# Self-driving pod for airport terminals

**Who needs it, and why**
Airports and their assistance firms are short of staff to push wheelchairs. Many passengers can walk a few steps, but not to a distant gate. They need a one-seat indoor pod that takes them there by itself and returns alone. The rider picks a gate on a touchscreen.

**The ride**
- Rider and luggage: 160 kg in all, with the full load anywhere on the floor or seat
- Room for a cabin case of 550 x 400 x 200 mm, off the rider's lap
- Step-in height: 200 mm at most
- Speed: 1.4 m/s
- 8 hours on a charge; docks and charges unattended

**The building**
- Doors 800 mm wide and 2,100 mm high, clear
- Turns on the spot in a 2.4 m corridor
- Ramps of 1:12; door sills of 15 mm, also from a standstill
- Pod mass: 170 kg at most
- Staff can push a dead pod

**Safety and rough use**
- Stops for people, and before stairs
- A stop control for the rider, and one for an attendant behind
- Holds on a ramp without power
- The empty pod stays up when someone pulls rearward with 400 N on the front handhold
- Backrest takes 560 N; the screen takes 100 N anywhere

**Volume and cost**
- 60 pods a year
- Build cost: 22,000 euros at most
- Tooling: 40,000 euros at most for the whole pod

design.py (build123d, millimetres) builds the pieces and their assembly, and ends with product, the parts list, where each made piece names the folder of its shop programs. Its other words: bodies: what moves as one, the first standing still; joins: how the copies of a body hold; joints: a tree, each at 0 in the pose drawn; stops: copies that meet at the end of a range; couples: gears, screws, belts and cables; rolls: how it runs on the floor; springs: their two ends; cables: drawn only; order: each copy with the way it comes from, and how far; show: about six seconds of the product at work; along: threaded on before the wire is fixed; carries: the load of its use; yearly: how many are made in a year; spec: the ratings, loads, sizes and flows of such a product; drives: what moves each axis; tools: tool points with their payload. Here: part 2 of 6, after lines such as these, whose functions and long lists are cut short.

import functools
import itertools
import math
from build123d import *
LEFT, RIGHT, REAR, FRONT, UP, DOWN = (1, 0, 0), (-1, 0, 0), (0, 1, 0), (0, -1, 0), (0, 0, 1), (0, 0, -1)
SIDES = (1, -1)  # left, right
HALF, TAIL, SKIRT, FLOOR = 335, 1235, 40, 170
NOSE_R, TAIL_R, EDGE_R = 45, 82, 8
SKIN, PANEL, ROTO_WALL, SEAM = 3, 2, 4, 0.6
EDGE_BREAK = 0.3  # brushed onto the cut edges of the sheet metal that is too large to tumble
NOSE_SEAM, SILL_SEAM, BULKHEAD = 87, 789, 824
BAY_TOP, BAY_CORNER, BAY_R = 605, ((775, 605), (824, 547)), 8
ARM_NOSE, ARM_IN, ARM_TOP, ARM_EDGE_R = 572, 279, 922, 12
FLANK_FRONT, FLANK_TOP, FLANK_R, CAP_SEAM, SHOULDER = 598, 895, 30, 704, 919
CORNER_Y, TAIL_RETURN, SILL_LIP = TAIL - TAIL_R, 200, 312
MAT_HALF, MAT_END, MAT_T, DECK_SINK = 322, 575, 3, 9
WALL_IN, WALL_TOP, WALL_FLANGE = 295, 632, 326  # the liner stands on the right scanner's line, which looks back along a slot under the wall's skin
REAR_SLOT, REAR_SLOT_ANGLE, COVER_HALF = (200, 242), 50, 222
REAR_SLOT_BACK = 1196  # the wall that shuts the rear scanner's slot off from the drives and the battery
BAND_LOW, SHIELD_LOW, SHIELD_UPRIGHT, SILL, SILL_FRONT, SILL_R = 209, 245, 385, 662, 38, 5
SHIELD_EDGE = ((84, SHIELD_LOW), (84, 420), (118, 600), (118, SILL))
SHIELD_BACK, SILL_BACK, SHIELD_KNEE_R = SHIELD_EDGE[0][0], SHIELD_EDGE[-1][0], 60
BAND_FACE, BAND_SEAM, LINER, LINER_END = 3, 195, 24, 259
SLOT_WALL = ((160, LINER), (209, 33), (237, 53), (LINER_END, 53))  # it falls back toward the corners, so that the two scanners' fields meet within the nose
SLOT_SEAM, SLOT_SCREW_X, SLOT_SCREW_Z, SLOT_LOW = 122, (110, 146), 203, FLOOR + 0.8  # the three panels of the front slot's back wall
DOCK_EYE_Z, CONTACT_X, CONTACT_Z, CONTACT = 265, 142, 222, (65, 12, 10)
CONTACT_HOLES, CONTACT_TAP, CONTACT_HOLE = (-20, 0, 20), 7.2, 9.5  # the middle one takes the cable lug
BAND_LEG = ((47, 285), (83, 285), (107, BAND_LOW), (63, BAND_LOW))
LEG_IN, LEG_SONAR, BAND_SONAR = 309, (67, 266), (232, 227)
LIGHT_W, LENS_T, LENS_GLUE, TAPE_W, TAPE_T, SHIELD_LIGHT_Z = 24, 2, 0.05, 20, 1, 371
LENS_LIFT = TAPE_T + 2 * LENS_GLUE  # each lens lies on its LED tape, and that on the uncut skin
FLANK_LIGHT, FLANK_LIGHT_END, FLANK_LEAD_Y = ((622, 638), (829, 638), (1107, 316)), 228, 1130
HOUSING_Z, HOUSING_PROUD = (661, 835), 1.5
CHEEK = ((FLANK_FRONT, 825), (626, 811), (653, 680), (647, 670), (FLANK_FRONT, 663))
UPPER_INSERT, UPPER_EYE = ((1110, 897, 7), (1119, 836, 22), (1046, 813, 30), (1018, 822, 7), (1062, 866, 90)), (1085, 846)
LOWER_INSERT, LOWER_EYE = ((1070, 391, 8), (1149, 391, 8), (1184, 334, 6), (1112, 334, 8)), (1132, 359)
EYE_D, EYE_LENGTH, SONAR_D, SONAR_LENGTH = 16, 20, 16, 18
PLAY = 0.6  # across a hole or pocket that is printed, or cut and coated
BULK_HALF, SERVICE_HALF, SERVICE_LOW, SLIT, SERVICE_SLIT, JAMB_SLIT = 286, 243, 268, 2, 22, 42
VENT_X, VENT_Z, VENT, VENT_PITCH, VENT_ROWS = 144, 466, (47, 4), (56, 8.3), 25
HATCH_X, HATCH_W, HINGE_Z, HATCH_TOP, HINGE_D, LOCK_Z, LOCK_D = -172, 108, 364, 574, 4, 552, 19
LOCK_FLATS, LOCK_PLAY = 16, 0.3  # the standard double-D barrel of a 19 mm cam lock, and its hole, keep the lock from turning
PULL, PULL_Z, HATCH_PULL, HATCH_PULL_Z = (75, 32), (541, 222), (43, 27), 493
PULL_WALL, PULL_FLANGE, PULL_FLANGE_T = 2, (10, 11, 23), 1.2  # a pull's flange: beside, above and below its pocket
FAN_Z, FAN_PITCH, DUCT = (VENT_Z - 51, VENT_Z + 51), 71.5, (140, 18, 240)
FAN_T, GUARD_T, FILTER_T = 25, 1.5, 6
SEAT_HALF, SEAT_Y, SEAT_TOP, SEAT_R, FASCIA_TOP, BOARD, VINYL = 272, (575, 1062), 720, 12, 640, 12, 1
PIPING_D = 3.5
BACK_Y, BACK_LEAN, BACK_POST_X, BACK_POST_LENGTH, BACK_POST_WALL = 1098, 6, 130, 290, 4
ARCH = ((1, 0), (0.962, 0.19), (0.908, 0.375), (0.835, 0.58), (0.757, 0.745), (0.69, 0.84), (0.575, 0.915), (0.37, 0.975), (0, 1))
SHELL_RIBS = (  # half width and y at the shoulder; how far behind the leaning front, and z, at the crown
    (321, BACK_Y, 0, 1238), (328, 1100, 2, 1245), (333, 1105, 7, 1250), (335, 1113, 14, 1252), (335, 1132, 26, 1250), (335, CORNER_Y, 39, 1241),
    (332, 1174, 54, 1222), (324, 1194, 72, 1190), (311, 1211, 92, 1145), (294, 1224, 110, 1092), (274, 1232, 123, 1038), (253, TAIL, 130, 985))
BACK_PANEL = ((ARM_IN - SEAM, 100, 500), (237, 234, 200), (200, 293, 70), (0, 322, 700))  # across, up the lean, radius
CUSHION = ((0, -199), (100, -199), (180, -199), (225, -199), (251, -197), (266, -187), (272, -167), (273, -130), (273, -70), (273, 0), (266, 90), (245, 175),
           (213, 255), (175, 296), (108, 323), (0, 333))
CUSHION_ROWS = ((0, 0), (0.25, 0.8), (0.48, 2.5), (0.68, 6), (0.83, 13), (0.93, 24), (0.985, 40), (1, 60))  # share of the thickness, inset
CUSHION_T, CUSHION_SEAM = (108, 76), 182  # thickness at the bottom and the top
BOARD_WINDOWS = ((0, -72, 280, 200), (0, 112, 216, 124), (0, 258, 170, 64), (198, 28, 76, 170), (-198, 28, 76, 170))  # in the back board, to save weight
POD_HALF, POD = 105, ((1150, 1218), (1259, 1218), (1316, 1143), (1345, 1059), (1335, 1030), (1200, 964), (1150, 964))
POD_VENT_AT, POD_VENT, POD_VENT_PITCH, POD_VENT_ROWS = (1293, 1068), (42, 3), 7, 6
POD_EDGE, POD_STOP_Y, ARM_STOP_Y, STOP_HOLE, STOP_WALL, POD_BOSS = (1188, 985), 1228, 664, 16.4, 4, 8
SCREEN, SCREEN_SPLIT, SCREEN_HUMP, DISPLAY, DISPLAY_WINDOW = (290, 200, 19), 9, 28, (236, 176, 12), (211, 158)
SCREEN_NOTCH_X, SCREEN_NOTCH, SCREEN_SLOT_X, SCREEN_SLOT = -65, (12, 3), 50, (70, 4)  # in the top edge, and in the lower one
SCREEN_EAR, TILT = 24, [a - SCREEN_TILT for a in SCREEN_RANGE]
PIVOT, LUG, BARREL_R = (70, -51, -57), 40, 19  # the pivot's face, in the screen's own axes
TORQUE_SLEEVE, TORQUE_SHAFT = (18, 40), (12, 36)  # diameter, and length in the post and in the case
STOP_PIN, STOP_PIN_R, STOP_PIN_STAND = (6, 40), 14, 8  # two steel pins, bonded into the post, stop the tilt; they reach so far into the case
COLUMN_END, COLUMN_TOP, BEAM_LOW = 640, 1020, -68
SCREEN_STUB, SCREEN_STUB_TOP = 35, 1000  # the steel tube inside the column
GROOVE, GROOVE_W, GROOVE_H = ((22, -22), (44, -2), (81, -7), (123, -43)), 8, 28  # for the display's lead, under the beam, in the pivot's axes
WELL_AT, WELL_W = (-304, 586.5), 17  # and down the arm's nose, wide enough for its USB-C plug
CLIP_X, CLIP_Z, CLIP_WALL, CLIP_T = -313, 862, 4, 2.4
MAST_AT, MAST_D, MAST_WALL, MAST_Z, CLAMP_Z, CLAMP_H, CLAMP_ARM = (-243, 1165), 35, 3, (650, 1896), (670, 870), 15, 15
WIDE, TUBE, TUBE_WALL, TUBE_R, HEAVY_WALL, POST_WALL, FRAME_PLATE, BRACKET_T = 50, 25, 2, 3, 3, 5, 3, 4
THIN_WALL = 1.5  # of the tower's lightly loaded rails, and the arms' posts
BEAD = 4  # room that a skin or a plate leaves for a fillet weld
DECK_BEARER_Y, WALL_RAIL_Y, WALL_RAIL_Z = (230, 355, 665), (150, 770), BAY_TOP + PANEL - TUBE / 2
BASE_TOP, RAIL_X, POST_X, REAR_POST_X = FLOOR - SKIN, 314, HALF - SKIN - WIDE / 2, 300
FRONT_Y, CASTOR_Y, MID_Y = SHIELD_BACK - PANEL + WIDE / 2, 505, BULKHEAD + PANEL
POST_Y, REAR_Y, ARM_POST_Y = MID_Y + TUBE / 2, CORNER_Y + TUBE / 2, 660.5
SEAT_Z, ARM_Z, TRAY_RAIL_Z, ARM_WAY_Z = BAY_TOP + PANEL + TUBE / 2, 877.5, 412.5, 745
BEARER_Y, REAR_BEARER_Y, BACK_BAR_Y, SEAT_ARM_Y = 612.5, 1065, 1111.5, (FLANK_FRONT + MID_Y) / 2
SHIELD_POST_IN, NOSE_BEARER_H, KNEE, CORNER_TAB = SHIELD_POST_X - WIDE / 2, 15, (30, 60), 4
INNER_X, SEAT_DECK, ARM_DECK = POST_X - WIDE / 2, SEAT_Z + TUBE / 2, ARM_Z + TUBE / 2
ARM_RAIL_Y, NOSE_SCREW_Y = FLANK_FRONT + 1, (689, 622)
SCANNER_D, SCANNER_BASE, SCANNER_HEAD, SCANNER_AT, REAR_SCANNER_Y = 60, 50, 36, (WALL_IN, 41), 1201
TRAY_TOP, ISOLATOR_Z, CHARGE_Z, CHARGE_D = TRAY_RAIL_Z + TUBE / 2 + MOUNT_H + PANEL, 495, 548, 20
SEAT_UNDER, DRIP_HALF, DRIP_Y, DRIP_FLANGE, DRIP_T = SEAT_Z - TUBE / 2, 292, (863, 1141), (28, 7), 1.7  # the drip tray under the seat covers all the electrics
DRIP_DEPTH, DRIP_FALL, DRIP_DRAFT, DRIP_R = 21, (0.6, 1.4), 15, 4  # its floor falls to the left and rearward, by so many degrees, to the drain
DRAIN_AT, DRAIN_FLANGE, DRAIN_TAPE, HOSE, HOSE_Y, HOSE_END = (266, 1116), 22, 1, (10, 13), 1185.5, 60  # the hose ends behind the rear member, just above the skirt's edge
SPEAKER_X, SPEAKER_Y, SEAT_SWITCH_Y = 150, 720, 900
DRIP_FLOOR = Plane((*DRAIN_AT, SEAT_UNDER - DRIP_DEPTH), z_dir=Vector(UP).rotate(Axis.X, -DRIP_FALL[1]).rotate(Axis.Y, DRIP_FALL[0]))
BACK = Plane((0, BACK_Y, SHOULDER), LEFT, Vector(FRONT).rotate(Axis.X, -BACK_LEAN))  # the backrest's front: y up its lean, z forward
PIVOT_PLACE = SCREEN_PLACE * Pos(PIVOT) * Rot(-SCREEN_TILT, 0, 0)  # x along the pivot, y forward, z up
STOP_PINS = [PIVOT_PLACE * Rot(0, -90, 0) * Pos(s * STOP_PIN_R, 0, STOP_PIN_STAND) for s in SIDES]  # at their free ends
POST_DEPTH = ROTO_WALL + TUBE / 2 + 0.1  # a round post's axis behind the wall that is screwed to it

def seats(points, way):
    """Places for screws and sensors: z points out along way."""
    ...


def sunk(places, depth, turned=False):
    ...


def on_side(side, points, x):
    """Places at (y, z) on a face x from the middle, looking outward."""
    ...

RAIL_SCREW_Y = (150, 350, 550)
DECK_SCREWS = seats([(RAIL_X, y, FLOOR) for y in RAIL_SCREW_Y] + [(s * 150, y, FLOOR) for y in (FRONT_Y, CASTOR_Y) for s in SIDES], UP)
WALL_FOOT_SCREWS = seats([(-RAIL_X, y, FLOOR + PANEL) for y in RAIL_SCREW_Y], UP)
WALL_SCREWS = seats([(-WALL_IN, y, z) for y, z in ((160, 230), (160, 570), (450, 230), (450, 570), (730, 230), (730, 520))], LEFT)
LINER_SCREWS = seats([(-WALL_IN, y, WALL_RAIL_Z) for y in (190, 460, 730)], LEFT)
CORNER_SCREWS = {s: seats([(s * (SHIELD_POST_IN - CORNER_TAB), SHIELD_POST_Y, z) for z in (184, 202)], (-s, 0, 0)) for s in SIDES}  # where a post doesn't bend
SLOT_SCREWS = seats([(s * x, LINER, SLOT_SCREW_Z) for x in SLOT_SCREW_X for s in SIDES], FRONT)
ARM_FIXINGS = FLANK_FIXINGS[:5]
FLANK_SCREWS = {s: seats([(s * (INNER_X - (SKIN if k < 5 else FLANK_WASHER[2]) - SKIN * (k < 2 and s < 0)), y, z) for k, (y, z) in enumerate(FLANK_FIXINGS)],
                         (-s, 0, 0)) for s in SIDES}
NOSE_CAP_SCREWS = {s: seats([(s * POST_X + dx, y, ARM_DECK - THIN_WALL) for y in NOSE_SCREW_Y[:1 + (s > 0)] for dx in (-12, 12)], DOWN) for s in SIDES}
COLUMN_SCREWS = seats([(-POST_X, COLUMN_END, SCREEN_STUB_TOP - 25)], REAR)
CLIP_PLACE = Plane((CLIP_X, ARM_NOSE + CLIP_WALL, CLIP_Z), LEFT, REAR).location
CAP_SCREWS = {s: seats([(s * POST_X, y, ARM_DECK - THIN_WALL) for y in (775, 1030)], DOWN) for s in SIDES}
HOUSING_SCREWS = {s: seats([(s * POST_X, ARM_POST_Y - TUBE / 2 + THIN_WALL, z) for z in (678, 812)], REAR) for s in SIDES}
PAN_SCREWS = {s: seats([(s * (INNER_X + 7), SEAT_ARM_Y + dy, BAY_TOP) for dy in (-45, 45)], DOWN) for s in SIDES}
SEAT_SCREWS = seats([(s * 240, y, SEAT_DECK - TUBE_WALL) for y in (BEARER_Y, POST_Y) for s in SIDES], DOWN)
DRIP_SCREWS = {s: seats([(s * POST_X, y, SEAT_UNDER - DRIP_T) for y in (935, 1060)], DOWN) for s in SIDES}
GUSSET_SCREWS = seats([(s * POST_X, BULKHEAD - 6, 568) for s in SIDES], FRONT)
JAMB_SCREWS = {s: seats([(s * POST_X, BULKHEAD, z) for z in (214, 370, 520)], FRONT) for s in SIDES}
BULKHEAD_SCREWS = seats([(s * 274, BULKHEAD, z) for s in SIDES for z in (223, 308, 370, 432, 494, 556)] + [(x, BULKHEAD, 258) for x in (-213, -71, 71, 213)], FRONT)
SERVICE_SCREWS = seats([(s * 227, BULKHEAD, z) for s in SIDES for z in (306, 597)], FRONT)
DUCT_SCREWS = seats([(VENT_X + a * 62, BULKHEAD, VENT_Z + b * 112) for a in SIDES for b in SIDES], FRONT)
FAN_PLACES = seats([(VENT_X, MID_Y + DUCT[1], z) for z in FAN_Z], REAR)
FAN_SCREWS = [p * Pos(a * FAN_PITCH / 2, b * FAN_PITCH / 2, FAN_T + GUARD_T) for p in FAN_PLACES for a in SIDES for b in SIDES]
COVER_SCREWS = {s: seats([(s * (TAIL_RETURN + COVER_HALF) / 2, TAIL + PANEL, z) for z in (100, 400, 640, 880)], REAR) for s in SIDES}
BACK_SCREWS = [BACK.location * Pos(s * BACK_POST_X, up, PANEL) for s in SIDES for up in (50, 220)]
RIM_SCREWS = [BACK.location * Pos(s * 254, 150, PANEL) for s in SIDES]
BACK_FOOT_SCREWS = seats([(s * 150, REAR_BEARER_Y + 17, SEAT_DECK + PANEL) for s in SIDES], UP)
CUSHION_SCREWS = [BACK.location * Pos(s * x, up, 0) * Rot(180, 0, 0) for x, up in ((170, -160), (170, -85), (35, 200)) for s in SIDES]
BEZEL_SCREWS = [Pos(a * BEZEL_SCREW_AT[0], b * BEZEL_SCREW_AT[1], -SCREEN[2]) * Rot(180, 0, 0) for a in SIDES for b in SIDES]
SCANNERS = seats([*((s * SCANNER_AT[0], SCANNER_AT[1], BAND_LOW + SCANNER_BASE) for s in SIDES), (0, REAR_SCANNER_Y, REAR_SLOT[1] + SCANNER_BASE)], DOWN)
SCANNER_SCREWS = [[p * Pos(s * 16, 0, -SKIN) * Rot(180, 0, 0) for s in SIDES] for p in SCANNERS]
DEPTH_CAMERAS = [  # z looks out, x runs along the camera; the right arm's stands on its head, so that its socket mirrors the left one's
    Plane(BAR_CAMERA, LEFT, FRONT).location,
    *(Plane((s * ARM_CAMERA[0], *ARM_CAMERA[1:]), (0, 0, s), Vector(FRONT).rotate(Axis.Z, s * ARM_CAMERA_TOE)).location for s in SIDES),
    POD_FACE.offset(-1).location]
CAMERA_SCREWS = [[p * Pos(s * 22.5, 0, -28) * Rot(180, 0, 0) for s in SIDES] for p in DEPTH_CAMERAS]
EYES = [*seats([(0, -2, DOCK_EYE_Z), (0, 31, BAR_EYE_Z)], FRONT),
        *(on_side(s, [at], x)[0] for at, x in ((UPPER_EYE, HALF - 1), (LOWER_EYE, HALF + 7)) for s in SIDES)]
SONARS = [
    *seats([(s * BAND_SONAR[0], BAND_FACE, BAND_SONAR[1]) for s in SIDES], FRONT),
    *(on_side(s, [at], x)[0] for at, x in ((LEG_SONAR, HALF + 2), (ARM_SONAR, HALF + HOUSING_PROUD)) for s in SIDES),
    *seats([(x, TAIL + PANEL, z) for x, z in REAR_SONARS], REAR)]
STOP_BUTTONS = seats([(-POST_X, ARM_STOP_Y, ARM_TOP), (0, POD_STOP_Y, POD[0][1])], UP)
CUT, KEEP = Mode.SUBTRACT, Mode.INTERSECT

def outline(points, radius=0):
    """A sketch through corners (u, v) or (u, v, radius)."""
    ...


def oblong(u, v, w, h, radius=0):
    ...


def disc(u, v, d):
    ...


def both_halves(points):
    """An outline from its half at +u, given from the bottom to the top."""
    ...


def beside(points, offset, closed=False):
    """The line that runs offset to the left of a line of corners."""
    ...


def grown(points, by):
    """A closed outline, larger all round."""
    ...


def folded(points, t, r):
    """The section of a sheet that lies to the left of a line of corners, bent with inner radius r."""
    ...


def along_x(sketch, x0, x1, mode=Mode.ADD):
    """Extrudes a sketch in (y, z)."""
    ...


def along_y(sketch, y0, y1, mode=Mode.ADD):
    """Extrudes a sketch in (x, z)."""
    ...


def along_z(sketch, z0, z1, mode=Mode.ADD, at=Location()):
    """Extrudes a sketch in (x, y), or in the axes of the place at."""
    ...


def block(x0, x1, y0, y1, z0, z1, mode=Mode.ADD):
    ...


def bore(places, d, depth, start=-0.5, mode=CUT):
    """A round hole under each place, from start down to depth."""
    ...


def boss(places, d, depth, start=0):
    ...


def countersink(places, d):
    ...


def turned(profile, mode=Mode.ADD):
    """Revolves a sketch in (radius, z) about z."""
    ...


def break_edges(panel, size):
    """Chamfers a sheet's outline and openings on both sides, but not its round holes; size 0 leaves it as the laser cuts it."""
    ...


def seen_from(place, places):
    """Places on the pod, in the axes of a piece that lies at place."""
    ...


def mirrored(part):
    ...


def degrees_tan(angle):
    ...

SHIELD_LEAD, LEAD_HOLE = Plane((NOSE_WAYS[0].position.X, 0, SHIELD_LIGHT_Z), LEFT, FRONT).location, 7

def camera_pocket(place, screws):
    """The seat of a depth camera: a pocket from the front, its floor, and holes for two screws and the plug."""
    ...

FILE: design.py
def make_slot_panel():
    """The middle of the lidar slot's back wall."""
    with BuildPart() as p:
        block(SEAM / 2 - SLOT_SEAM, SLOT_SEAM - SEAM / 2, LINER, LINER + SKIN, SLOT_LOW, BAND_LOW - SEAM / 2)
        bore(SLOT_SCREWS[:2], 4.5, SKIN + 1)
    return p.part


def scanner_tower(k, low, wall=SKIN):
    """A round case from height low up, in which a scanner hangs by two screws."""
    roof, depth = sunk(SCANNERS[k:k + 1], 0, True), SCANNERS[k].position.Z - low
    boss(roof, SCANNER_D + 1 + 2 * wall, depth, -SKIN)
    bore(roof, SCANNER_D + 1, max(depth, SCANNER_BASE) + 1, 0)
    bore(SCANNER_SCREWS[k], 3.4, SKIN + 1)
    countersink(SCANNER_SCREWS[k], 6.8)


@functools.cache
def make_left_band_corner():
    x0, x1, top, back = BAND_SEAM + SEAM / 2, HALF - 4, SHIELD_LOW - SEAM, SHIELD_BACK - PANEL - SEAM
    wall, own = [(SLOT_SEAM + SEAM / 2, LINER), *SLOT_WALL, (LINER_END, back)], oblong(x0 + 100, 50, 200, 200)
    with BuildPart() as p:
        along_z(outline([(wall[0][0], BAND_FACE), (x1, BAND_FACE, NOSE_R - 3), (x1, back), *beside(wall, SKIN / 2)[::-1]]) & own, BAND_LOW, top)
        along_z(outline([(x0, BAND_FACE + SKIN), (x1 - SKIN, BAND_FACE + SKIN, NOSE_R - 6), (x1 - SKIN, back), (x0, back)]), BAND_LOW + SKIN, top - SKIN, CUT)
        along_z(folded(wall, SKIN, SKIN), SLOT_LOW, BAND_LOW - SEAM / 2)
        along_z(folded(wall, SKIN, SKIN) & own, SLOT_LOW, BAND_LOW + SKIN)
        block(SHIELD_POST_IN - CORNER_TAB, SHIELD_POST_IN, SLOT_WALL[1][1], back - 2, FLOOR + 4, BAND_LOW + 1)  # lies on the side of the shield's post
        leg = outline(BAND_LEG, 4)
        along_x(leg, HALF - 0.6, HALF + 2)
        along_x(leg & oblong(100, top - 50, 200, 100), LEG_IN, HALF)
        scanner_tower(0, top - SKIN, PANEL)
        bore(CORNER_SCREWS[1], 4.5, CORNER_TAB + 1)
        bore(SLOT_SCREWS[2:3], 4.5, SKIN + 1)
        boss(SONARS[:1], SONAR_D + 5, 14, 1)
        bore([SONARS[0], SONARS[2]], SONAR_D + PLAY, SONAR_LENGTH + 0.3)
    return p.part


def make_right_band_corner():
    return mirrored(make_left_band_corner())


def make_charging_contact():
    """z is the screws' axis, and points into the pod."""
    with BuildPart() as p:
        along_z(oblong(0, 0, CONTACT[0], CONTACT[2]), -CONTACT[1], 0)
        bore([Pos(dx, 0, 0) for dx in CONTACT_HOLES], 4, CONTACT_TAP)
        bore([Pos(dx, 0, 0) for dx in CONTACT_HOLES], 3.3, CONTACT_HOLE - 1)
    return p.part


# ---------------------------------------------------------------- deck, right wall and flanks

def make_deck(edge_break=EDGE_BREAK):
    with BuildPart() as p:
        along_y(folded([(HALF, SKIRT), (HALF, FLOOR), (-HALF, FLOOR), (-HALF, SKIRT)], SKIN, EDGE_R - SKIN), NOSE_SEAM + SEAM, SILL_SEAM)
        block(-SILL_LIP + SEAM, SILL_LIP - SEAM, SILL_SEAM, MID_Y - SEAM, BASE_TOP, FLOOR)
        bore(sunk(WALL_FOOT_SCREWS, PANEL) + DECK_SCREWS, 4.5, SKIN + 1)
        countersink(DECK_SCREWS, DECK_SINK)
        break_edges(p, edge_break)
    return p.part


def make_mat():
    with BuildPart() as p:
        along_z(outline([(-WALL_IN + 1, NOSE_SEAM + 2), (MAT_HALF, NOSE_SEAM + 2), (MAT_HALF, MAT_END), (-WALL_IN + 1, MAT_END)], 5), FLOOR, FLOOR + MAT_T)
    return p.part


def wall_outline(low, top, gap):
    """The right wall from the side: behind the shield, under the arm, and up to the bulkhead."""
    front = [(y + gap, z) for y, z in ((BAND_LEG[2][0], BAND_LOW), (SHIELD_BACK, BAND_LEG[1][1]), *SHIELD_EDGE[1:3])]
    under_arm = beside([(ARM_NOSE - 20, BAY_TOP), *((*at, BAY_R - gap) for at in BAY_CORNER), (BULKHEAD, low)], -gap)
    return outline([(front[0][0], low), *front, (SILL_BACK + gap, top), (ARM_NOSE - SEAM, top), (ARM_NOSE - SEAM, under_arm[0][1]), *under_arm[1:]])


def make_wall_liner(edge_break=EDGE_BREAK):
    x = -WALL_IN
    with BuildPart() as p:
        along_x(wall_outline(FLOOR + 2 * PANEL, WALL_RAIL_Z + TUBE / 2, 3), x - PANEL, x)
        along_y(folded([(-WALL_FLANGE, FLOOR), (x, FLOOR), (x, FLOOR + 20)], PANEL, PANEL), RAIL_SCREW_Y[0] - 30, SILL_SEAM - 10)
        for y in (RAIL_SCREW_Y[0] - 30 - PANEL, SILL_SEAM - 10):  # bend reliefs
            block(x - PANEL, x, y, y + PANEL, FLOOR, FLOOR + 8, CUT)
        bore(WALL_SCREWS, 5.5, PANEL + 0.5)
        bore(LINER_SCREWS, 6.6, PANEL + 0.5)
        bore(WALL_FOOT_SCREWS, 4.5, PANEL + 0.5)
        break_edges(p, edge_break)
    return p.part


def make_wall_skin(edge_break=EDGE_BREAK):
    """Its top folds over and down to a seam with the liner; its foot folds in, and is the roof of the right scanner's slot."""
    lip = WALL_RAIL_Z + TUBE / 2 + SEAM
    with BuildPart() as p:
        along_x(wall_outline(FLOOR, WALL_TOP, SEAM), -HALF, -HALF + PANEL)
        block(-HALF, 0, 0, ARM_NOSE, WALL_TOP - 12, WALL_TOP, CUT)
        block(-HALF, 0, 0, BULKHEAD, FLOOR, BAND_LOW + 12, CUT)
        along_y(folded([(-WALL_IN, lip), (-WALL_IN, WALL_TOP), (-HALF, WALL_TOP), (-HALF, WALL_TOP - 15)], PANEL, EDGE_R - PANEL), SILL_BACK + SEAM, ARM_NOSE - SEAM)
        block(-WALL_IN - EDGE_R - PANEL, 0, SILL_BACK, SILL_BACK + 3.5, lip, WALL_TOP, CUT)  # lets the lip pass the head of a screw of the shield
        along_y(folded([(-HALF, BAND_LOW + 15), (-HALF, BAND_LOW), (-WALL_IN - PANEL - SEAM, BAND_LOW)], PANEL, EDGE_R - PANEL), BAND_LEG[2][0] + SEAM, BULKHEAD - 5)
        break_edges(p, edge_break)
    return p.part


ARM_SEAM = [(FLANK_FRONT, FLANK_TOP, FLANK_R), (1062, FLANK_TOP, 70), (BACK_Y, SHOULDER - SEAM)]  # under the arm's caps; it rises into the shoulder


def flank_plan():  # one rolled corner from skirt to shoulder
    return folded([(HALF, FLANK_FRONT), (HALF, TAIL), (TAIL_RETURN, TAIL)], SKIN, TAIL_R - SKIN)


def flank_light(width):
    line = [*FLANK_LIGHT, (TAIL + 10, FLANK_LIGHT[-1][1])]
    line[0] = (line[0][0] + (LIGHT_W - width) / 2, line[0][1])
    radii = ((3, 14 + width / 2, 14 - width / 2 + 2, 0), (3, 14 - width / 2 + 2, 14 + width / 2, 0))
    upper, lower = ([(*q, r) for q, r in zip(beside(line, way * width / 2), rs)] for way, rs in zip(SIDES, radii))
    return outline(upper + lower[::-1])


@functools.cache
def make_left_flank(edge_break=EDGE_BREAK):
    cheek = [(FLANK_FRONT, CHEEK[-1][1] - SEAM), *((y + SEAM, z - SEAM * (z < 700) + SEAM * (z > 700), 3) for y, z in CHEEK[-2:0:-1]),
             (FLANK_FRONT, CHEEK[0][1] + SEAM)]
    side = [(SILL_SEAM + SEAM, SKIRT), (SILL_SEAM + SEAM, FLOOR - 15), (BULKHEAD, FLOOR - 15), (*BAY_CORNER[1], BAY_R), (*BAY_CORNER[0], BAY_R), (FLANK_FRONT, BAY_TOP),
            *cheek, *ARM_SEAM, (TAIL + 5, SHOULDER - SEAM), (TAIL + 5, SKIRT)]
    corner, slot_way = Vector(HALF - TAIL_R, CORNER_Y), Vector(120, 0).rotate(Axis.Z, REAR_SLOT_ANGLE)
    with BuildPart() as p:
        along_z(flank_plan(), SKIRT, SHOULDER)
        along_x(outline(side), 0, HALF + 5, KEEP)
        along_y(folded([(HALF, FLOOR - 20), (HALF, FLOOR), (SILL_LIP, FLOOR)], SKIN, EDGE_R - SKIN), SILL_SEAM + SEAM, BULKHEAD - SKIN)
        bore(on_side(1, [(FLANK_LEAD_Y, FLANK_LIGHT[-1][1])], HALF), LEAD_HOLE, SKIN + 1)  # under the LED tape
        along_x(outline(grown(UPPER_INSERT, PLAY / 2)), HALF - 10, HALF + 5, CUT)
        along_z(outline([tuple(corner)[:2], tuple(corner + slot_way)[:2], (TAIL_RETURN - 5, TAIL + 20), (TAIL_RETURN - 5, CORNER_Y)]), *REAR_SLOT, CUT)
        bore(on_side(1, [LOWER_EYE], HALF), EYE_D + 7, 5)
        bore(COVER_SCREWS[1], 5.4, 6)
        break_edges(p, edge_break)
    return p.part


def make_right_flank(edge_break=EDGE_BREAK):
    return mirrored(make_left_flank(edge_break))


@functools.cache
def flank_strip(lift, thickness, width):
    """A strip that lies lift off the left flank: under the arm, down the side and round the tail corner."""
    x, y = HALF + lift + thickness, TAIL + lift + thickness
    with BuildPart() as p:
        along_z(folded([(x, FLANK_FRONT), (x, y), (FLANK_LIGHT_END + (LIGHT_W - width) / 2, y)], thickness, TAIL_R + lift), SKIRT, SHOULDER)
        along_x(flank_light(width), 0, HALF + 5, KEEP)
    return p.part


def make_left_flank_tape():
    return flank_strip(LENS_GLUE, TAPE_T, TAPE_W)


def make_right_flank_tape():
    return mirrored(make_left_flank_tape())


def make_left_flank_lens():
    return flank_strip(LENS_LIFT, LENS_T, LIGHT_W)


def make_right_flank_lens():
    return mirrored(make_left_flank_lens())


@functools.cache
def make_left_upper_insert():
    with BuildPart() as p:
        along_x(outline(UPPER_INSERT), HALF - SKIN + 0.1, HALF + 1)
        along_x(outline(grown(UPPER_INSERT, 6)) & oblong(1060, ARM_Z - TUBE / 2 - 51, 200, 100), HALF - SKIN - 3, HALF - SKIN)
        along_x(outline(UPPER_INSERT) & oblong(1060, ARM_Z - TUBE / 2 - 51, 200, 100), HALF - SKIN - 1, HALF)
        boss(EYES[2:3], EYE_D + 6, EYE_LENGTH - 2, 2)
        loft([Plane.YZ.offset(x) * sketch for x, sketch in ((HALF + 1.1, disc(UPPER_EYE[0] - 1, UPPER_EYE[1] + 2, 42)), (HALF - 1, disc(*UPPER_EYE, 22)))], mode=CUT)
        bore(EYES[2:3], EYE_D + PLAY, 30)
    return p.part


def make_right_upper_insert():
    return mirrored(make_left_upper_insert())


@functools.cache
def make_left_lower_insert():
    crown = [(LOWER_EYE[0] + u, LOWER_EYE[1] + v, 5) for u, v in ((-32, 17), (10, 17), (28, -14), (-10, -14))]
    with BuildPart() as p:
        along_x(outline(LOWER_INSERT), HALF - 10, HALF + 1.5)
        loft([Plane.YZ.offset(HALF + 1.5) * outline(LOWER_INSERT), Plane.YZ.offset(HALF + 7) * outline(crown)])
        along_z(outline([(0, 0), (HALF + 0.05, 0), (HALF + 0.05, TAIL + 0.05, TAIL_R + 0.05), (0, TAIL + 0.05)]), SKIRT, SHOULDER, CUT)
        boss(EYES[4:5], EYE_D + 6, EYE_LENGTH - 2, 5)
        bore(EYES[4:5], EYE_D + PLAY, 30)
    return p.part


def make_right_lower_insert():
    return mirrored(make_left_lower_insert())


def rear_vents():
    return [(x, 480 + 10 * k) for x in (-135, -45, 45, 135) for k in range(10)]


def make_rear_cover(edge_break=EDGE_BREAK):
    with BuildPart() as p:
        sheet = oblong(0, (SKIRT + SHOULDER - SEAM) / 2, 2 * COVER_HALF, SHOULDER - SEAM - SKIRT, 5)
        along_y(sheet - [oblong(0, sum(REAR_SLOT) / 2, 2 * TAIL_RETURN, REAR_SLOT[1] - REAR_SLOT[0], 5), *(oblong(x, z, 70, 4) for x, z in rear_vents())],
                TAIL, TAIL + PANEL)
        bore(COVER_SCREWS[1] + COVER_SCREWS[-1], 4.5, 3)
        bore(SONARS[6:], SONAR_D + 0.4, 3)
        break_edges(p, edge_break)
    return p.part


LINER_HALF = TAIL_RETURN - 2


def make_slot_liner():
    """Bonded behind the rear cover's slot: it keeps hands out of the drives, and carries the rear scanner."""
    (z0, z1), back, flange = REAR_SLOT, REAR_SLOT_BACK - SKIN, 12
    with BuildPart() as p:
        along_x(outline([(TAIL, z0 - flange), (TAIL, z1 + flange), (TAIL - SKIN, z1 + flange), (TAIL - SKIN, z1 + SKIN), (back, z1 + SKIN), (back, z0 - SKIN),
                         (TAIL - SKIN, z0 - SKIN), (TAIL - SKIN, z0 - flange)]), -LINER_HALF, LINER_HALF)
        scanner_tower(2, z0 - SKIN)
        block(-LINER_HALF, LINER_HALF, REAR_SLOT_BACK, TAIL, z0, z1, CUT)
        along_x(oblong(REAR_SCANNER_Y, z1 + SCANNER_BASE / 2, 22, 16, 3), 0, SCANNER_D, CUT)  # for its two leads
    return p.part


def make_corner_liner():
    """Carries the slot liner on round a tail corner; z = 0 is the middle of the slot."""
    half, x, y = (REAR_SLOT[1] - REAR_SLOT[0]) / 2, HALF - SKIN - LENS_GLUE, TAIL - SKIN - LENS_GLUE
    with BuildPart() as p:
        along_z(outline([(LINER_HALF + SEAM, CORNER_Y - 10), (x, CORNER_Y - 10), (x, y, TAIL_R - SKIN - LENS_GLUE), (LINER_HALF + SEAM, y)]), -half - 6, half + 6)
        split(bisect_by=Plane.XZ.offset(SKIN - REAR_SLOT_BACK), keep=Keep.BOTTOM)
        block(0, HALF, REAR_SLOT_BACK, TAIL, -half, half, CUT)
    return p.part


# ---------------------------------------------------------------- arms

@functools.cache
def arm_band():
    """The rounded edge of the left arm, from the sensor housing over the top to the shoulder."""
    rise = ARM_TOP + 24
    with BuildPart() as p:
        along_x(outline([(ARM_NOSE, HOUSING_Z[1]), (ARM_NOSE, ARM_TOP, 38), (1078, ARM_TOP, 30), (1078 + 40, ARM_TOP + 40), (1130, ARM_TOP + 40),
                         (1130, HOUSING_Z[1])]), ARM_IN, HALF)
        fillet([e for e in p.edges().filter_by(Axis.X, reverse=True) if e.center().Y < 1115 and e.center().Z > HOUSING_Z[1] + 1], ARM_EDGE_R)
        split(bisect_by=BACK.offset(SEAM))
        block(0, HALF + 5, 0, TAIL, rise, rise + 50, CUT)
        under = beside([(FLANK_FRONT, HOUSING_Z[1] - 5), *ARM_SEAM], SEAM)
        along_x(outline([*under[:-1], under[-1][:2], (BACK_Y + 10, under[-1][1]), (BACK_Y + 10, HOUSING_Z[1] - 5)]), 0, HALF + 5, CUT)
    return p.part


CAP_PLACE = {s: Pos(s * POST_X, CAP_SEAM, ARM_DECK) * Rot(0, 0, 90) for s in SIDES}  # x runs back along the arm

def make_arm_cap():
    with BuildPart() as p:
        add(arm_band().moved(CAP_PLACE[1].inverse()))
        split(bisect_by=Plane.YZ.offset(SEAM / 2))
        along_y(outline([(6, 0), (6, 26, 4), (360, 26, 4), (360, 0)]), -20, 20, CUT)
        screws = seen_from(CAP_PLACE[1], CAP_SCREWS[1])
        for screw in screws:
            along_z(oblong(screw.position.X, 0, 16, 44, 2), 0, 27)
        bore(screws, 5, THIN_WALL + 14)
    return p.part


@functools.cache
def make_arm_nose():
    """Its foot lies along the arm rail, which runs on into its front."""
    with BuildPart() as p:
        add(arm_band())
        split(bisect_by=Plane.XZ.offset(-CAP_SEAM + SEAM / 2))
        block(INNER_X + 2, HALF - SKIN - 2, ARM_RAIL_Y, CAP_SEAM - 2, ARM_DECK, FLANK_TOP + 3)
        block(INNER_X - 0.5, HALF - SKIN + 0.5, FLANK_FRONT - SEAM, CAP_SEAM, HOUSING_Z[1], ARM_DECK, CUT)
        bore(NOSE_CAP_SCREWS[1], 5, THIN_WALL + 14)
    return p.part


def make_screen_post():
    """The right arm's nose, with the column and the beam that carry the screen; the column slides over a steel stub of the frame."""
    column = seen_from(PIVOT_PLACE, [Pos(-POST_X, (ARM_NOSE + COLUMN_END) / 2, ARM_TOP)])[0].position
    beam = [(0.5, -15), (0.5, BARREL_R), (TORQUE_SLEEVE[1] + 8, BARREL_R, 10), (82, 2, 20), (column.X + 12, column.Y + 14),
            (column.X - 16, column.Y - 4), (78, -15, 6)]
    stub_y, groove_top = ARM_RAIL_Y + SCREEN_STUB / 2, PIVOT_PLACE.position.Z + BEAM_LOW + GROOVE_H
    weld_room = (ARM_DECK - 10, ARM_DECK + BEAD + 2)
    with BuildPart() as p:
        add(mirrored(make_arm_nose()))
        along_z(oblong(-POST_X, (ARM_NOSE + COLUMN_END) / 2 - 0.25, HALF - ARM_IN, COLUMN_END - ARM_NOSE + 0.5, 8), FLANK_TOP + 2, COLUMN_TOP)
        along_x(oblong(672, 881, 162, 31, 5), -ARM_IN, -ARM_IN + SKIN)
        along_x(oblong(645, 897, 108, 16, 2), -ARM_IN - 4, -ARM_IN + SKIN)
        along_x(outline([(FLANK_FRONT - SEAM, 860), (FLANK_FRONT - SEAM, FLANK_TOP + SEAM, FLANK_R + SEAM), (CAP_SEAM, FLANK_TOP + SEAM), (CAP_SEAM, 860)]),
                -INNER_X - 2, -ARM_IN, CUT)
        along_z(outline(beam), BEAM_LOW, BARREL_R - 2, at=PIVOT_PLACE)
        pivot = PIVOT_PLACE * Rot(0, -90, 0)
        boss([pivot], 2 * BARREL_R + 1, TORQUE_SLEEVE[1] + 6, 0.5)
        bore([pivot], TORQUE_SLEEVE[0] + 0.4, TORQUE_SLEEVE[1] + 0.5)  # for the torque insert
        bore(STOP_PINS, STOP_PIN[0] + 0.4, STOP_PIN[1])
        bore(STOP_BUTTONS[:1], STOP_HOLE, 40)
        bore(STOP_BUTTONS[:1], 28, 40, STOP_WALL)
        bore(FLANK_SCREWS[-1][:2], 6.6, SKIN + 0.5)
        along_y(oblong(-POST_X, 897, 8, 20, 3), ARM_STOP_Y, NOSE_SCREW_Y[0] + 5, CUT)  # the stop button's cable way
        along_z(oblong(-POST_X, stub_y - PLAY / 2, SCREEN_STUB + PLAY, SCREEN_STUB + PLAY, 2), ARM_DECK - 1, SCREEN_STUB_TOP + 1, CUT)
        along_z(oblong(-POST_X, stub_y, SCREEN_STUB + 2 * BEAD, SCREEN_STUB + 2 * BEAD, 2), *weld_room, CUT)
        bore(COLUMN_SCREWS, 5.5, 8)
        along_z(outline(beside(GROOVE, GROOVE_W / 2) + beside(GROOVE, -GROOVE_W / 2)[::-1]), BEAM_LOW, BEAM_LOW + GROOVE_H, CUT, PIVOT_PLACE)
        along_z(oblong(*WELL_AT, WELL_W, WELL_W, 3), weld_room[0], groove_top, CUT)
        block(WELL_AT[0] - WELL_W / 2, WELL_AT[0] + WELL_W / 2, WELL_AT[1], stub_y, *weld_room, CUT)  # the well opens into the room for the stub's weld
        block(CLIP_X - 7, WELL_AT[0] + WELL_W / 2, ARM_NOSE + CLIP_WALL, FLANK_FRONT, HOUSING_Z[1], ARM_DECK - 6, CUT)
        bore([CLIP_PLACE], 3.4, CLIP_WALL + 1)
    return p.part


def make_cable_clip():
    """Grips the display's lead inside the right arm's nose; z is its screw's axis."""
    loop = (WELL_AT[0] - CLIP_X, 4)
    with BuildPart() as p:
        along_y(oblong(loop[0] / 2 - 2.5, CLIP_T / 2, loop[0] + 5, CLIP_T), -5, 5)
        along_y(disc(*loop, 8), -5, 5)
        along_y(disc(*loop, 5), -5, 5, CUT)
        bore([Pos(0, 0, CLIP_T)], 3.4, CLIP_T + 1)
    return p.part


def make_arm_chin():
    """Closes the arm's nose under the sensor housing, and plugs into the seat arm's tube."""
    half = (HALF - ARM_IN) / 2
    with BuildPart() as p:
        along_z(outline([(-half, ARM_NOSE, 4), (half, ARM_NOSE, 4), (half, FLANK_FRONT - SEAM), (-half, FLANK_FRONT - SEAM)]), BAY_TOP + PANEL + 0.5,
                HOUSING_Z[0] - SEAM)
        along_y(oblong(0, SEAT_Z, WIDE - 1, TUBE - 1, 2.5), FLANK_FRONT - 1, FLANK_FRONT)
        along_y(oblong(0, SEAT_Z, WIDE - 2 * TUBE_WALL - 0.8, TUBE - 2 * TUBE_WALL - 0.8, 2), FLANK_FRONT, FLANK_FRONT + 20)
        along_y(oblong(0, SEAT_Z, 36, 13, 2), ARM_NOSE + 4, FLANK_FRONT + 20, CUT)
        along_y(oblong(0, 646, 46, 20, 2), ARM_NOSE + 4, FLANK_FRONT, CUT)
    return p.part


@functools.cache
def make_left_sensor_housing():
    z0, z1, outer, post_face = HOUSING_Z[0], HOUSING_Z[1] - SEAM, HALF + HOUSING_PROUD, ARM_POST_Y - TUBE / 2
    place = DEPTH_CAMERAS[1]
    with BuildPart() as p:
        along_z(outline([(ARM_IN, ARM_NOSE - 1, 8), (outer - 12, ARM_NOSE - 1, 6), (outer, ARM_NOSE + 9, 6), (outer, FLANK_FRONT - SEAM),
                         (ARM_IN, FLANK_FRONT - SEAM)]), z0, z1)
        along_x(outline([(ARM_NOSE + 12, z1), (ARM_NOSE + 12, z0), (FLANK_FRONT, z0 + 2), *((*q, 3) for q in CHEEK[-2:0:-1]), CHEEK[0]]), HALF - SKIN + 0.3, outer)
        along_x(outline([(FLANK_FRONT - 14, z1 + 1), (FLANK_FRONT + 1, z1 + 1), (FLANK_FRONT + 1, CHEEK[0][1] - 0.5)]), HALF, outer + 1, CUT)
        along_z(oblong(0, 0, 97, 32, 8), -14, -10, at=place)
        camera_pocket(place, CAMERA_SCREWS[1])
        hexagon = lambda a, b, c: outline([(-a, 0), (-b, -c), (b, -c), (a, 0), (b, c), (-b, c)], 3)
        loft([Plane(place).offset(z) * hexagon(*size) for z, size in ((-1, (56, 47, 15)), (14, (92, 70, 22)))], mode=CUT)
        boss(HOUSING_SCREWS[1], 16, THIN_WALL + post_face - FLANK_FRONT + 2, THIN_WALL)
        bore(HOUSING_SCREWS[1], 5, THIN_WALL + 14)
        boss(SONARS[4:5], SONAR_D + 5, 14, 1)
        bore(SONARS[4:5], SONAR_D + PLAY, SONAR_LENGTH + 1)
    return p.part


def make_right_sensor_housing():
    return mirrored(make_left_sensor_housing())


def make_arm_panel(edge_break=EDGE_BREAK):
    """Lies between x = 0 and its thickness."""
    with BuildPart() as p:
        along_x(outline([(FLANK_FRONT, SEAT_DECK + 0.5), *ARM_SEAM, (BACK_Y, SEAT_DECK + 0.5)]), 0, SKIN)
        bore(on_side(1, ARM_FIXINGS, SKIN), 6.6, SKIN + 1)
        break_edges(p, edge_break)
    return p.part


# ---------------------------------------------------------------- under the seat

def speaker_holes():
    return [(s * SPEAKER_X + r * math.cos(math.radians(a)), SPEAKER_Y + r * math.sin(math.radians(a))) for s in SIDES
            for r, step in ((0, 360), (10, 60), (20, 30)) for a in range(0, 360, step)]


def make_seat_pan(edge_break=EDGE_BREAK):
    with BuildPart() as p:
        along_x(folded([(ARM_NOSE, FASCIA_TOP), (ARM_NOSE, BAY_TOP), (FLANK_FRONT + 10, BAY_TOP)], PANEL, PANEL), -ARM_IN + SEAM, ARM_IN - SEAM)
        block(-WALL_IN - 1, HALF - SKIN - 0.5, FLANK_FRONT, MID_Y - 0.5, BAY_TOP, BAY_TOP + PANEL)
        bore(PAN_SCREWS[1] + PAN_SCREWS[-1], 4.5, 5)
        bore(SEAT_SCREWS[:2], 13, 0, -TUBE - PANEL)
        bore(seats([(x, y, BAY_TOP) for x, y in speaker_holes()], DOWN), 5.5, 3)  # sound holes
        break_edges(p, edge_break)
    return p.part


def drip_dish(wall=0):
    """The room in the drip tray, or that with its wall."""
    rim = oblong(0, sum(DRIP_Y) / 2, 2 * (DRIP_HALF + wall), DRIP_Y[1] - DRIP_Y[0] + 2 * wall, 20 + wall)
    with BuildPart() as p:
        extrude(Plane.XY.offset(SEAT_UNDER - wall * degrees_tan(45 - DRIP_DRAFT / 2)) * rim, amount=DRIP_DEPTH + 8, dir=DOWN, taper=DRIP_DRAFT)
        split(bisect_by=DRIP_FLOOR.offset(-wall))
        fillet(p.faces().sort_by(Axis.Z)[0].edges(), DRIP_R + wall)
    return p.part


def make_drip_tray():
    """Hangs under both seat rails, and takes what runs down beside the cushion or behind it."""
    with BuildPart() as p:
        along_z(oblong(0, sum(DRIP_Y) / 2, 2 * (DRIP_HALF + DRIP_FLANGE[0]), DRIP_Y[1] - DRIP_Y[0] + 2 * DRIP_FLANGE[1]), SEAT_UNDER - DRIP_T, SEAT_UNDER)
        add(drip_dish(DRIP_T))
        add(drip_dish(), mode=CUT)
        bore(DRIP_SCREWS[1] + DRIP_SCREWS[-1], 6, DRIP_T + 1)
        bore([DRIP_FLOOR.location], HOSE[0] - 2, DRIP_T + 1)
    return p.part


def make_drain_spigot():
    """Its flange is taped under the tray's floor, so that no lip holds liquid back; the hose is stretched over it."""
    inner, r = HOSE[0] / 2 - 1, 1.03 * HOSE[0] / 2
    with BuildPart() as p:
        turned([(inner, 0), (DRAIN_FLANGE / 2, 0), (DRAIN_FLANGE / 2, -2), (r, -2), (r, -18), (r - 0.6, -20), (inner, -20)])
    return p.part


def make_drain_hose():
    start, knee = (DRIP_FLOOR.offset(-depth).origin for depth in (DRIP_T + DRAIN_TAPE + 3, DRIP_T + 42))
    with BuildPart() as p:
        with BuildLine() as path:
            FilletPolyline(start, knee, (DRAIN_AT[0], HOSE_Y, TRAY_TOP + 25), (DRAIN_AT[0], HOSE_Y, HOSE_END), radius=3.5 * HOSE[1])
        sweep(Plane(start, z_dir=DRIP_FLOOR.z_dir) * (disc(0, 0, HOSE[1]) - disc(0, 0, HOSE[0])), path.wire())
    return p.part


def pull_opening(x, z, size):
    return oblong(x, z, *(v + 2 * PULL_WALL + PLAY for v in size), 5)


def make_bulkhead(edge_break=EDGE_BREAK):
    top = BAY_TOP - 0.5
    with BuildPart() as p:
        along_y(outline(both_halves([(BULK_HALF, FLOOR + 0.3), (BULK_HALF, top), (SERVICE_HALF + SEAM, top), (SERVICE_HALF + SEAM, SERVICE_LOW - SEAM)])),
                BULKHEAD, MID_Y)
        along_y(pull_opening(0, PULL_Z[1], PULL), BULKHEAD, MID_Y, CUT)
        bore(BULKHEAD_SCREWS, 4.5, 3)
        break_edges(p, edge_break)
    return p.part


def vent_slots():
    return [(VENT_X + a * VENT_PITCH[0] / 2, VENT_Z + (k - VENT_ROWS // 2) * VENT_PITCH[1]) for a in SIDES for k in range(VENT_ROWS)]


def make_service_panel(edge_break=EDGE_BREAK):
    hatch_low = HINGE_Z - HINGE_D / 2 - 0.3
    with BuildPart() as p:
        slit = [(SERVICE_HALF - SLIT, SERVICE_LOW), (SERVICE_HALF - SLIT, SERVICE_LOW + SERVICE_SLIT, 0), (SERVICE_HALF, SERVICE_LOW + SERVICE_SLIT)]
        sheet = outline(both_halves([*slit, (SERVICE_HALF, BAY_TOP - 0.5)]), 1)
        hatch = oblong(HATCH_X, (hatch_low + HATCH_TOP + SEAM) / 2, HATCH_W + 2 * SEAM, HATCH_TOP + SEAM - hatch_low)
        along_y(sheet - [hatch, pull_opening(0, PULL_Z[0], PULL), *(oblong(x, z, *VENT) for x, z in vent_slots())], BULKHEAD, MID_Y)
        bore(SERVICE_SCREWS + DUCT_SCREWS, 4.5, 3)
        break_edges(p, edge_break)
    return p.part


def make_hatch():
    low = HINGE_Z + HINGE_D / 2 + 0.3
    with BuildPart() as p:
        along_y(oblong(HATCH_X, (low + HATCH_TOP) / 2, HATCH_W, HATCH_TOP - low, 1), BULKHEAD, MID_Y)
        along_y(pull_opening(HATCH_X, HATCH_PULL_Z, HATCH_PULL), BULKHEAD, MID_Y, CUT)
        along_y(disc(HATCH_X, LOCK_Z, LOCK_D + LOCK_PLAY) & oblong(HATCH_X, LOCK_Z, LOCK_FLATS + LOCK_PLAY, 2 * LOCK_D), BULKHEAD, MID_Y, CUT)
    return p.part


def pull(w, h):
    """A finger pocket whose flange is bonded to the front of a panel; y = 0 is the panel's back."""
    (side, above, below), face = PULL_FLANGE, -PANEL - PULL_FLANGE_T
    with BuildPart() as p:
        along_y(oblong(0, (above - below) / 2, w + 2 * side, h + above + below, 4), face, -PANEL)
        along_y(oblong(0, 0, w + 2 * PULL_WALL, h + 2 * PULL_WALL, 5), -PANEL, 12)
        loft([Plane.XZ.offset(-y) * oblong(0, lift, w - 2 * step, h - 2 * lift, 3) for y, step, lift in ((face, 0, 0), (12 - PULL_WALL, 1, 5))], mode=CUT)
    return p.part


def make_panel_pull():
    return pull(*PULL)


def make_hatch_pull():
    return pull(*HATCH_PULL)


def make_jamb(edge_break=EDGE_BREAK):
    """Covers a front post beside the bulkhead; x = 0 is the post's middle."""
    half = POST_X - BULK_HALF - SEAM
    with BuildPart() as p:
        along_y(outline([(SLIT - half, FLOOR + 0.3), (WIDE / 2 - 0.3, FLOOR + 0.3), (WIDE / 2 - 0.3, BAY_TOP - 0.5), (-half, BAY_TOP - 0.5),
                         (-half, FLOOR + JAMB_SLIT), (SLIT - half, FLOOR + JAMB_SLIT)]), BULKHEAD, MID_Y)
        bore(seen_from(Pos(POST_X, 0, 0), JAMB_SCREWS[1] + sunk(GUSSET_SCREWS[:1], 6)), 4.5, 3)
        break_edges(p, edge_break)
    return p.part


def make_gusset():
    (y0, z0), (y1, z1) = BAY_CORNER
    half, screw = WIDE / 2 - 0.3, seen_from(Pos(POST_X, 0, 0), GUSSET_SCREWS[:1])
    with BuildPart() as p:
        along_x(outline([(y0 + 1, z0), (y1, z0), (y1, z1 + 1)]), -half, half)
        for s in SIDES:
            along_x(outline([(y0 + 9, z0 - 3), (y1 + 1, z0 - 3), (y1 + 1, z1 + 6)]), s * 8, s * (half - 3), CUT)
        bore(screw, 4.5, 7)
        bore(screw, 8.5, 0, -30)
    return p.part


def make_fan_duct():
    """Behind the vents, with the filter in it and the fans on its back."""
    with BuildPart() as p:
        along_y(oblong(VENT_X, VENT_Z, DUCT[0], DUCT[2], 8), MID_Y, MID_Y + DUCT[1])
        along_y(oblong(VENT_X, VENT_Z, 108, 210, 4), MID_Y, MID_Y + FILTER_T, CUT)
        bore(FAN_PLACES, 76, DUCT[1])
        bore(FAN_SCREWS, 2.8, FAN_T + DUCT[1], FAN_T)
        bore(DUCT_SCREWS, 5, 13)
    return p.part


def make_filter():
    with BuildPart() as p:
        along_y(oblong(VENT_X, VENT_Z, 108, 210, 4), MID_Y, MID_Y + FILTER_T)
    return p.part


# ---------------------------------------------------------------- seat and backrest

@functools.cache
def seat_pad(wall=0):
    with BuildPart() as p:
        along_z(oblong(0, sum(SEAT_Y) / 2, 2 * (SEAT_HALF - wall), SEAT_Y[1] - SEAT_Y[0] - 2 * wall, SEAT_R + 2 - wall), SEAT_DECK - wall, SEAT_TOP - wall)
        fillet(p.edges().group_by(Axis.Z)[-1], SEAT_R - wall)
    return p.part


def make_seat_cover():
    with BuildPart() as p:
        add(seat_pad())
        add(seat_pad(VINYL), mode=CUT)
        split(bisect_by=Plane.XY.offset(SEAT_DECK + 0.5))
    return p.part


def make_seat_piping():
    """Sewn into the seam round the cushion's top edge."""
    reach = (SEAT_R + PIPING_D / 4) * math.sqrt(0.5)
    inset = SEAT_R - reach
    path = (Plane.XY.offset(SEAT_TOP - inset) * oblong(0, sum(SEAT_Y) / 2, 2 * (SEAT_HALF - inset), SEAT_Y[1] - SEAT_Y[0] - 2 * inset, reach + 2)).outer_wire()
    with BuildPart() as p:
        sweep(Plane(path @ 0, z_dir=path % 0) * disc(0, 0, PIPING_D), path)
        add(seat_pad(), mode=CUT)
    return p.part


def make_seat_foam():
    with BuildPart() as p:
        add(seat_pad(VINYL))
        split(bisect_by=Plane.XY.offset(SEAT_DECK + BOARD))
        along_z(oblong(0, SEAT_SWITCH_Y, 124, 84, 6), SEAT_DECK, SEAT_DECK + BOARD + 3, CUT)  # room for the seat switch
    return p.part


def make_seat_board():
    with BuildPart() as p:
        along_z(oblong(0, sum(SEAT_Y) / 2, 2 * (SEAT_HALF - VINYL), SEAT_Y[1] - SEAT_Y[0] - 2 * VINYL, SEAT_R + 2 - VINYL), SEAT_DECK, SEAT_DECK + BOARD)
        bore(SEAT_SCREWS, 7.5, 45)
        bore([Pos(0, SEAT_SWITCH_Y, SEAT_DECK + BOARD)], 14, BOARD + 1)
    return p.part


def arch_wire(points):
    return Wire([Edge.make_spline(points, parameters=list(range(len(points)))), Edge.make_line(points[-1], points[0])])


def shell_ribs():
    """Arches from shoulder to shoulder, one behind the other."""
    ribs = []
    for half, y, behind, z in SHELL_RIBS:
        crown = BACK_Y + (z - SHOULDER) * degrees_tan(BACK_LEAN) + behind
        ribs.append([Vector(u * half, y + v * (crown - y), SHOULDER + v * (z - SHOULDER)) for u, v in both_halves(ARCH)])
    return ribs


@functools.cache
def shell_body(wall=0):
    ribs = shell_ribs()
    if wall:
        skin = max(shell_body().faces(), key=lambda f: f.area)
        back = (ribs[-1][0] - ribs[-1][-1]).cross(ribs[-1][len(ARCH) - 1] - ribs[-1][0]).normalized()
        inward = lambda v, out: -(out + BACK.z_dir) / (1 + out.dot(BACK.z_dir)) if v == 0 else back if v == 24 else -out
        ribs = [[skin.position_at(u / 24, v / 24) + wall * inward(v, skin.normal_at(u / 24, v / 24)) for u in range(25)] for v in range(25)]
    with BuildPart() as p:
        add(Solid.make_loft([arch_wire(rib) for rib in ribs]))
        if wall > 0:
            split(bisect_by=Plane.XY.offset(SHOULDER + wall))
            fillet(p.edges().filter_by_position(Axis.Z, SHOULDER, SHOULDER + wall + 1), 2.5)
    return p.part


def on_shell(x, z):
    """The place on the shell's rear face at x and z, square to it."""
    point, normal = max(shell_body().find_intersection_points(Axis((x, 0, z), REAR)), key=lambda hit: hit[0].Y)
    return seats([point], normal)[0]


BACK_POST_HOLES = [BACK.location * Pos(s * BACK_POST_X, 0, -POST_DEPTH - 0.45) * Rot(-90, 0, 0) for s in SIDES]
POD_SCREWS = sunk([on_shell(s * 68, z) for s in SIDES for z in (1030, 1110)], -POD_BOSS)
SHELL_WAYS = seats([(0, 1190, SHOULDER)], DOWN) + seats([(0, round(on_shell(0, 1060).position.Y), 1060)], REAR)


def make_back_shell():
    with BuildPart() as p:
        add(shell_body())
        add(shell_body(ROTO_WALL), mode=CUT)
        bore(BACK_POST_HOLES, TUBE + 1, 10, -10)
        bore([Pos(*MAST_AT, 1260)], MAST_D + 2, 350)
        bore(BACK_SCREWS, 5.5, 8)
        rivet_nut_holes("Back shell-1")
        bore(CUSHION_SCREWS[4:], 13, 1, -130)  # for the upper cushion screws and their key; the rear pod hides them
        bore(SHELL_WAYS, 20, 12, -6)  # cable ways
    return p.part


def make_back_panel(edge_break=EDGE_BREAK):
    foot = SEAT_DECK - SHOULDER
    heel = (BACK_Y + foot * degrees_tan(BACK_LEAN) - PANEL / math.cos(math.radians(BACK_LEAN)), SEAT_DECK)
    with BuildPart() as p:
        along_x(folded([(heel[0] + 640 * degrees_tan(BACK_LEAN), SEAT_DECK + 640), heel, (REAR_BEARER_Y + 28, SEAT_DECK)], PANEL, PANEL), -HALF, HALF)
        along_z(outline(both_halves([(BACK_PANEL[0][0], foot - 30), *BACK_PANEL])), -60, 10, KEEP, BACK.location)
        bore(BACK_SCREWS + BACK_FOOT_SCREWS, 5.5, 3)
        bore(RIM_SCREWS, 4.5, 3)
        bore(CUSHION_SCREWS, 6.6, 3)
        break_edges(p, edge_break)
    return p.part


def cushion_wire(share, inset):
    """The back cushion's outline at a share of its thickness, in the backrest's axes."""
    low, top, half = CUSHION[0][1], CUSHION[-1][1], max(u for u, _ in CUSHION)
    points = []
    for u, v in both_halves(CUSHION):
        v = low + inset / 4 + (v - low) * (1 - 1.25 * inset / (top - low))
        points.append(Vector(u * (1 - inset / half), v, share * (CUSHION_T[0] + (CUSHION_T[1] - CUSHION_T[0]) * (v - low) / (top - low))))
    return Wire([Edge.make_spline(points, periodic=True)])


@functools.cache
def cushion_pad(wall=0):
    """The cushion, or what lies under its cover; z = 0 is the back panel's face."""
    wires = [cushion_wire(share, inset) for share, inset in CUSHION_ROWS]
    if wall:
        skin = max(cushion_pad().faces().filter_by(GeomType.BSPLINE), key=lambda f: f.area)
        front = Face(wires[-1]).normal_at()
        shift = lambda k, q: front * math.copysign(1,
            front.Z) if k == len(wires) - 1 else skin.normal_at(q) if k else Vector(*tuple(skin.normal_at(q))[:2]).normalized()
        wires = [Wire([Edge.make_spline([(q := wire.position_at(j / 120)) - wall * shift(k, q) for j in range(120)], periodic=True)]) for k, wire in enumerate(wires)]
    with BuildPart() as p:
        add(Solid.make_loft(wires))
    return p.part


@functools.cache
def back_cover():
    with BuildPart() as p:
        add(cushion_pad())
        split(bisect_by=Plane.XY.offset(0.5))
        add(cushion_pad(VINYL), mode=CUT)
    return p.part


def make_back_cover_middle():
    with BuildPart() as p:
        add(back_cover())
        block(-CUSHION_SEAM, CUSHION_SEAM, -300, 400, -5, 150, KEEP)
    return p.part


@functools.cache
def make_back_cover_left():
    with BuildPart() as p:
        add(back_cover())
        split(bisect_by=Plane.YZ.offset(CUSHION_SEAM))
    return p.part


def make_back_cover_right():
    return mirrored(make_back_cover_left())


def make_back_foam():
    with BuildPart() as p:
        add(cushion_pad(VINYL))
        split(bisect_by=Plane.XY.offset(BOARD))
    return p.part


CUSHION_PLACE = BACK.location * Pos(0, 0, PANEL)


def make_back_board():
    with BuildPart() as p:
        extrude(section(cushion_pad(VINYL), Plane.XY.offset(BOARD), mode=Mode.PRIVATE).face(), amount=BOARD, dir=DOWN)
        for window in BOARD_WINDOWS:  # the foam spans these, clear of the back panel
            along_z(oblong(*window, 20), 0, BOARD, CUT)
        bore(seen_from(CUSHION_PLACE, CUSHION_SCREWS), 7.5, 20)
        bore(seen_from(CUSHION_PLACE, BACK_SCREWS + RIM_SCREWS), 14, 1, -BOARD - 1)
    return p.part


def make_rear_pod():
    """Carries the rear depth camera and the attendant's stop button."""
    with BuildPart() as p:
        along_x(outline([(*q, 10 * (1 <= k <= 4)) for k, q in enumerate(POD)]), -POD_HALF, POD_HALF)
        chamfer([e for e in p.edges().filter_by(Axis.X, reverse=True) if e.center().Y > POD[0][0] + 1], 4)
        outside = p.part
        along_x(outline([(y - 10 * (y < 1160), z) for y, z in grown(POD, -STOP_WALL)]), -POD_HALF + 4, POD_HALF - 4, CUT)
        boss(POD_SCREWS, 18, POD_BOSS - 2, -150)
        along_z(oblong(0, 0, 97, 32, 8), -14, -1, at=DEPTH_CAMERAS[3])
        camera_pocket(DEPTH_CAMERAS[3], CAMERA_SCREWS[3])
        add(outside, mode=KEEP)
        add(shell_body().moved(Pos(0, 0.3, 0)), mode=CUT)
        boss(POD_SCREWS, 14, POD_BOSS)
        block(-POD_HALF, POD_HALF, POD_EDGE[0], 1400, POD_EDGE[1], 1300, KEEP)
        for s, k in itertools.product(SIDES, range(POD_VENT_ROWS)):
            along_x(oblong(POD_VENT_AT[0], POD_VENT_AT[1] + (k - (POD_VENT_ROWS - 1) / 2) * POD_VENT_PITCH, *POD_VENT, 1), s * (POD_HALF - 5), s * POD_HALF, CUT)
        bore(POD_SCREWS, 4.5, 20)
        bore(POD_SCREWS, 11, 0, -150)
        bore(STOP_BUTTONS[1:], STOP_HOLE, STOP_WALL + 1)
    return p.part


# ---------------------------------------------------------------- screen

def screen_outline():
    """The case, with the ear at its outer top corner and the notch in its top edge."""
    w, h = SCREEN[0] / 2, SCREEN[1] / 2
    notch = [(SCREEN_NOTCH_X + a * SCREEN_NOTCH[0] / 2, h - b * SCREEN_NOTCH[1]) for a, b in ((1.5, 0), (1, 1), (-1, 1), (-1.5, 0))]
    return outline([(-w, -h, 10), (w, -h, 10), (w, h + SCREEN_EAR, 8), (w - 34, h + SCREEN_EAR, 6), (w - 52, h, 6), *notch, (-w, h, 10)])


def make_screen_bezel():
    with BuildPart() as p:
        along_z(screen_outline(), -SCREEN_SPLIT, 0)
        chamfer(p.edges().group_by(Axis.Z)[-1], 2)
        along_z(oblong(0, 0, DISPLAY[0] + 0.6, DISPLAY[1] + 0.6, 2), -SCREEN_SPLIT, -3, CUT)
        along_z(oblong(0, 0, *DISPLAY_WINDOW, 3), -4, 0, CUT)
        bore(BEZEL_SCREWS, 4, SCREEN[2] - 2)
    return p.part


SCREEN_SOCKET = Pos(PIVOT[0] + 30, PIVOT[1] - 19, 0)
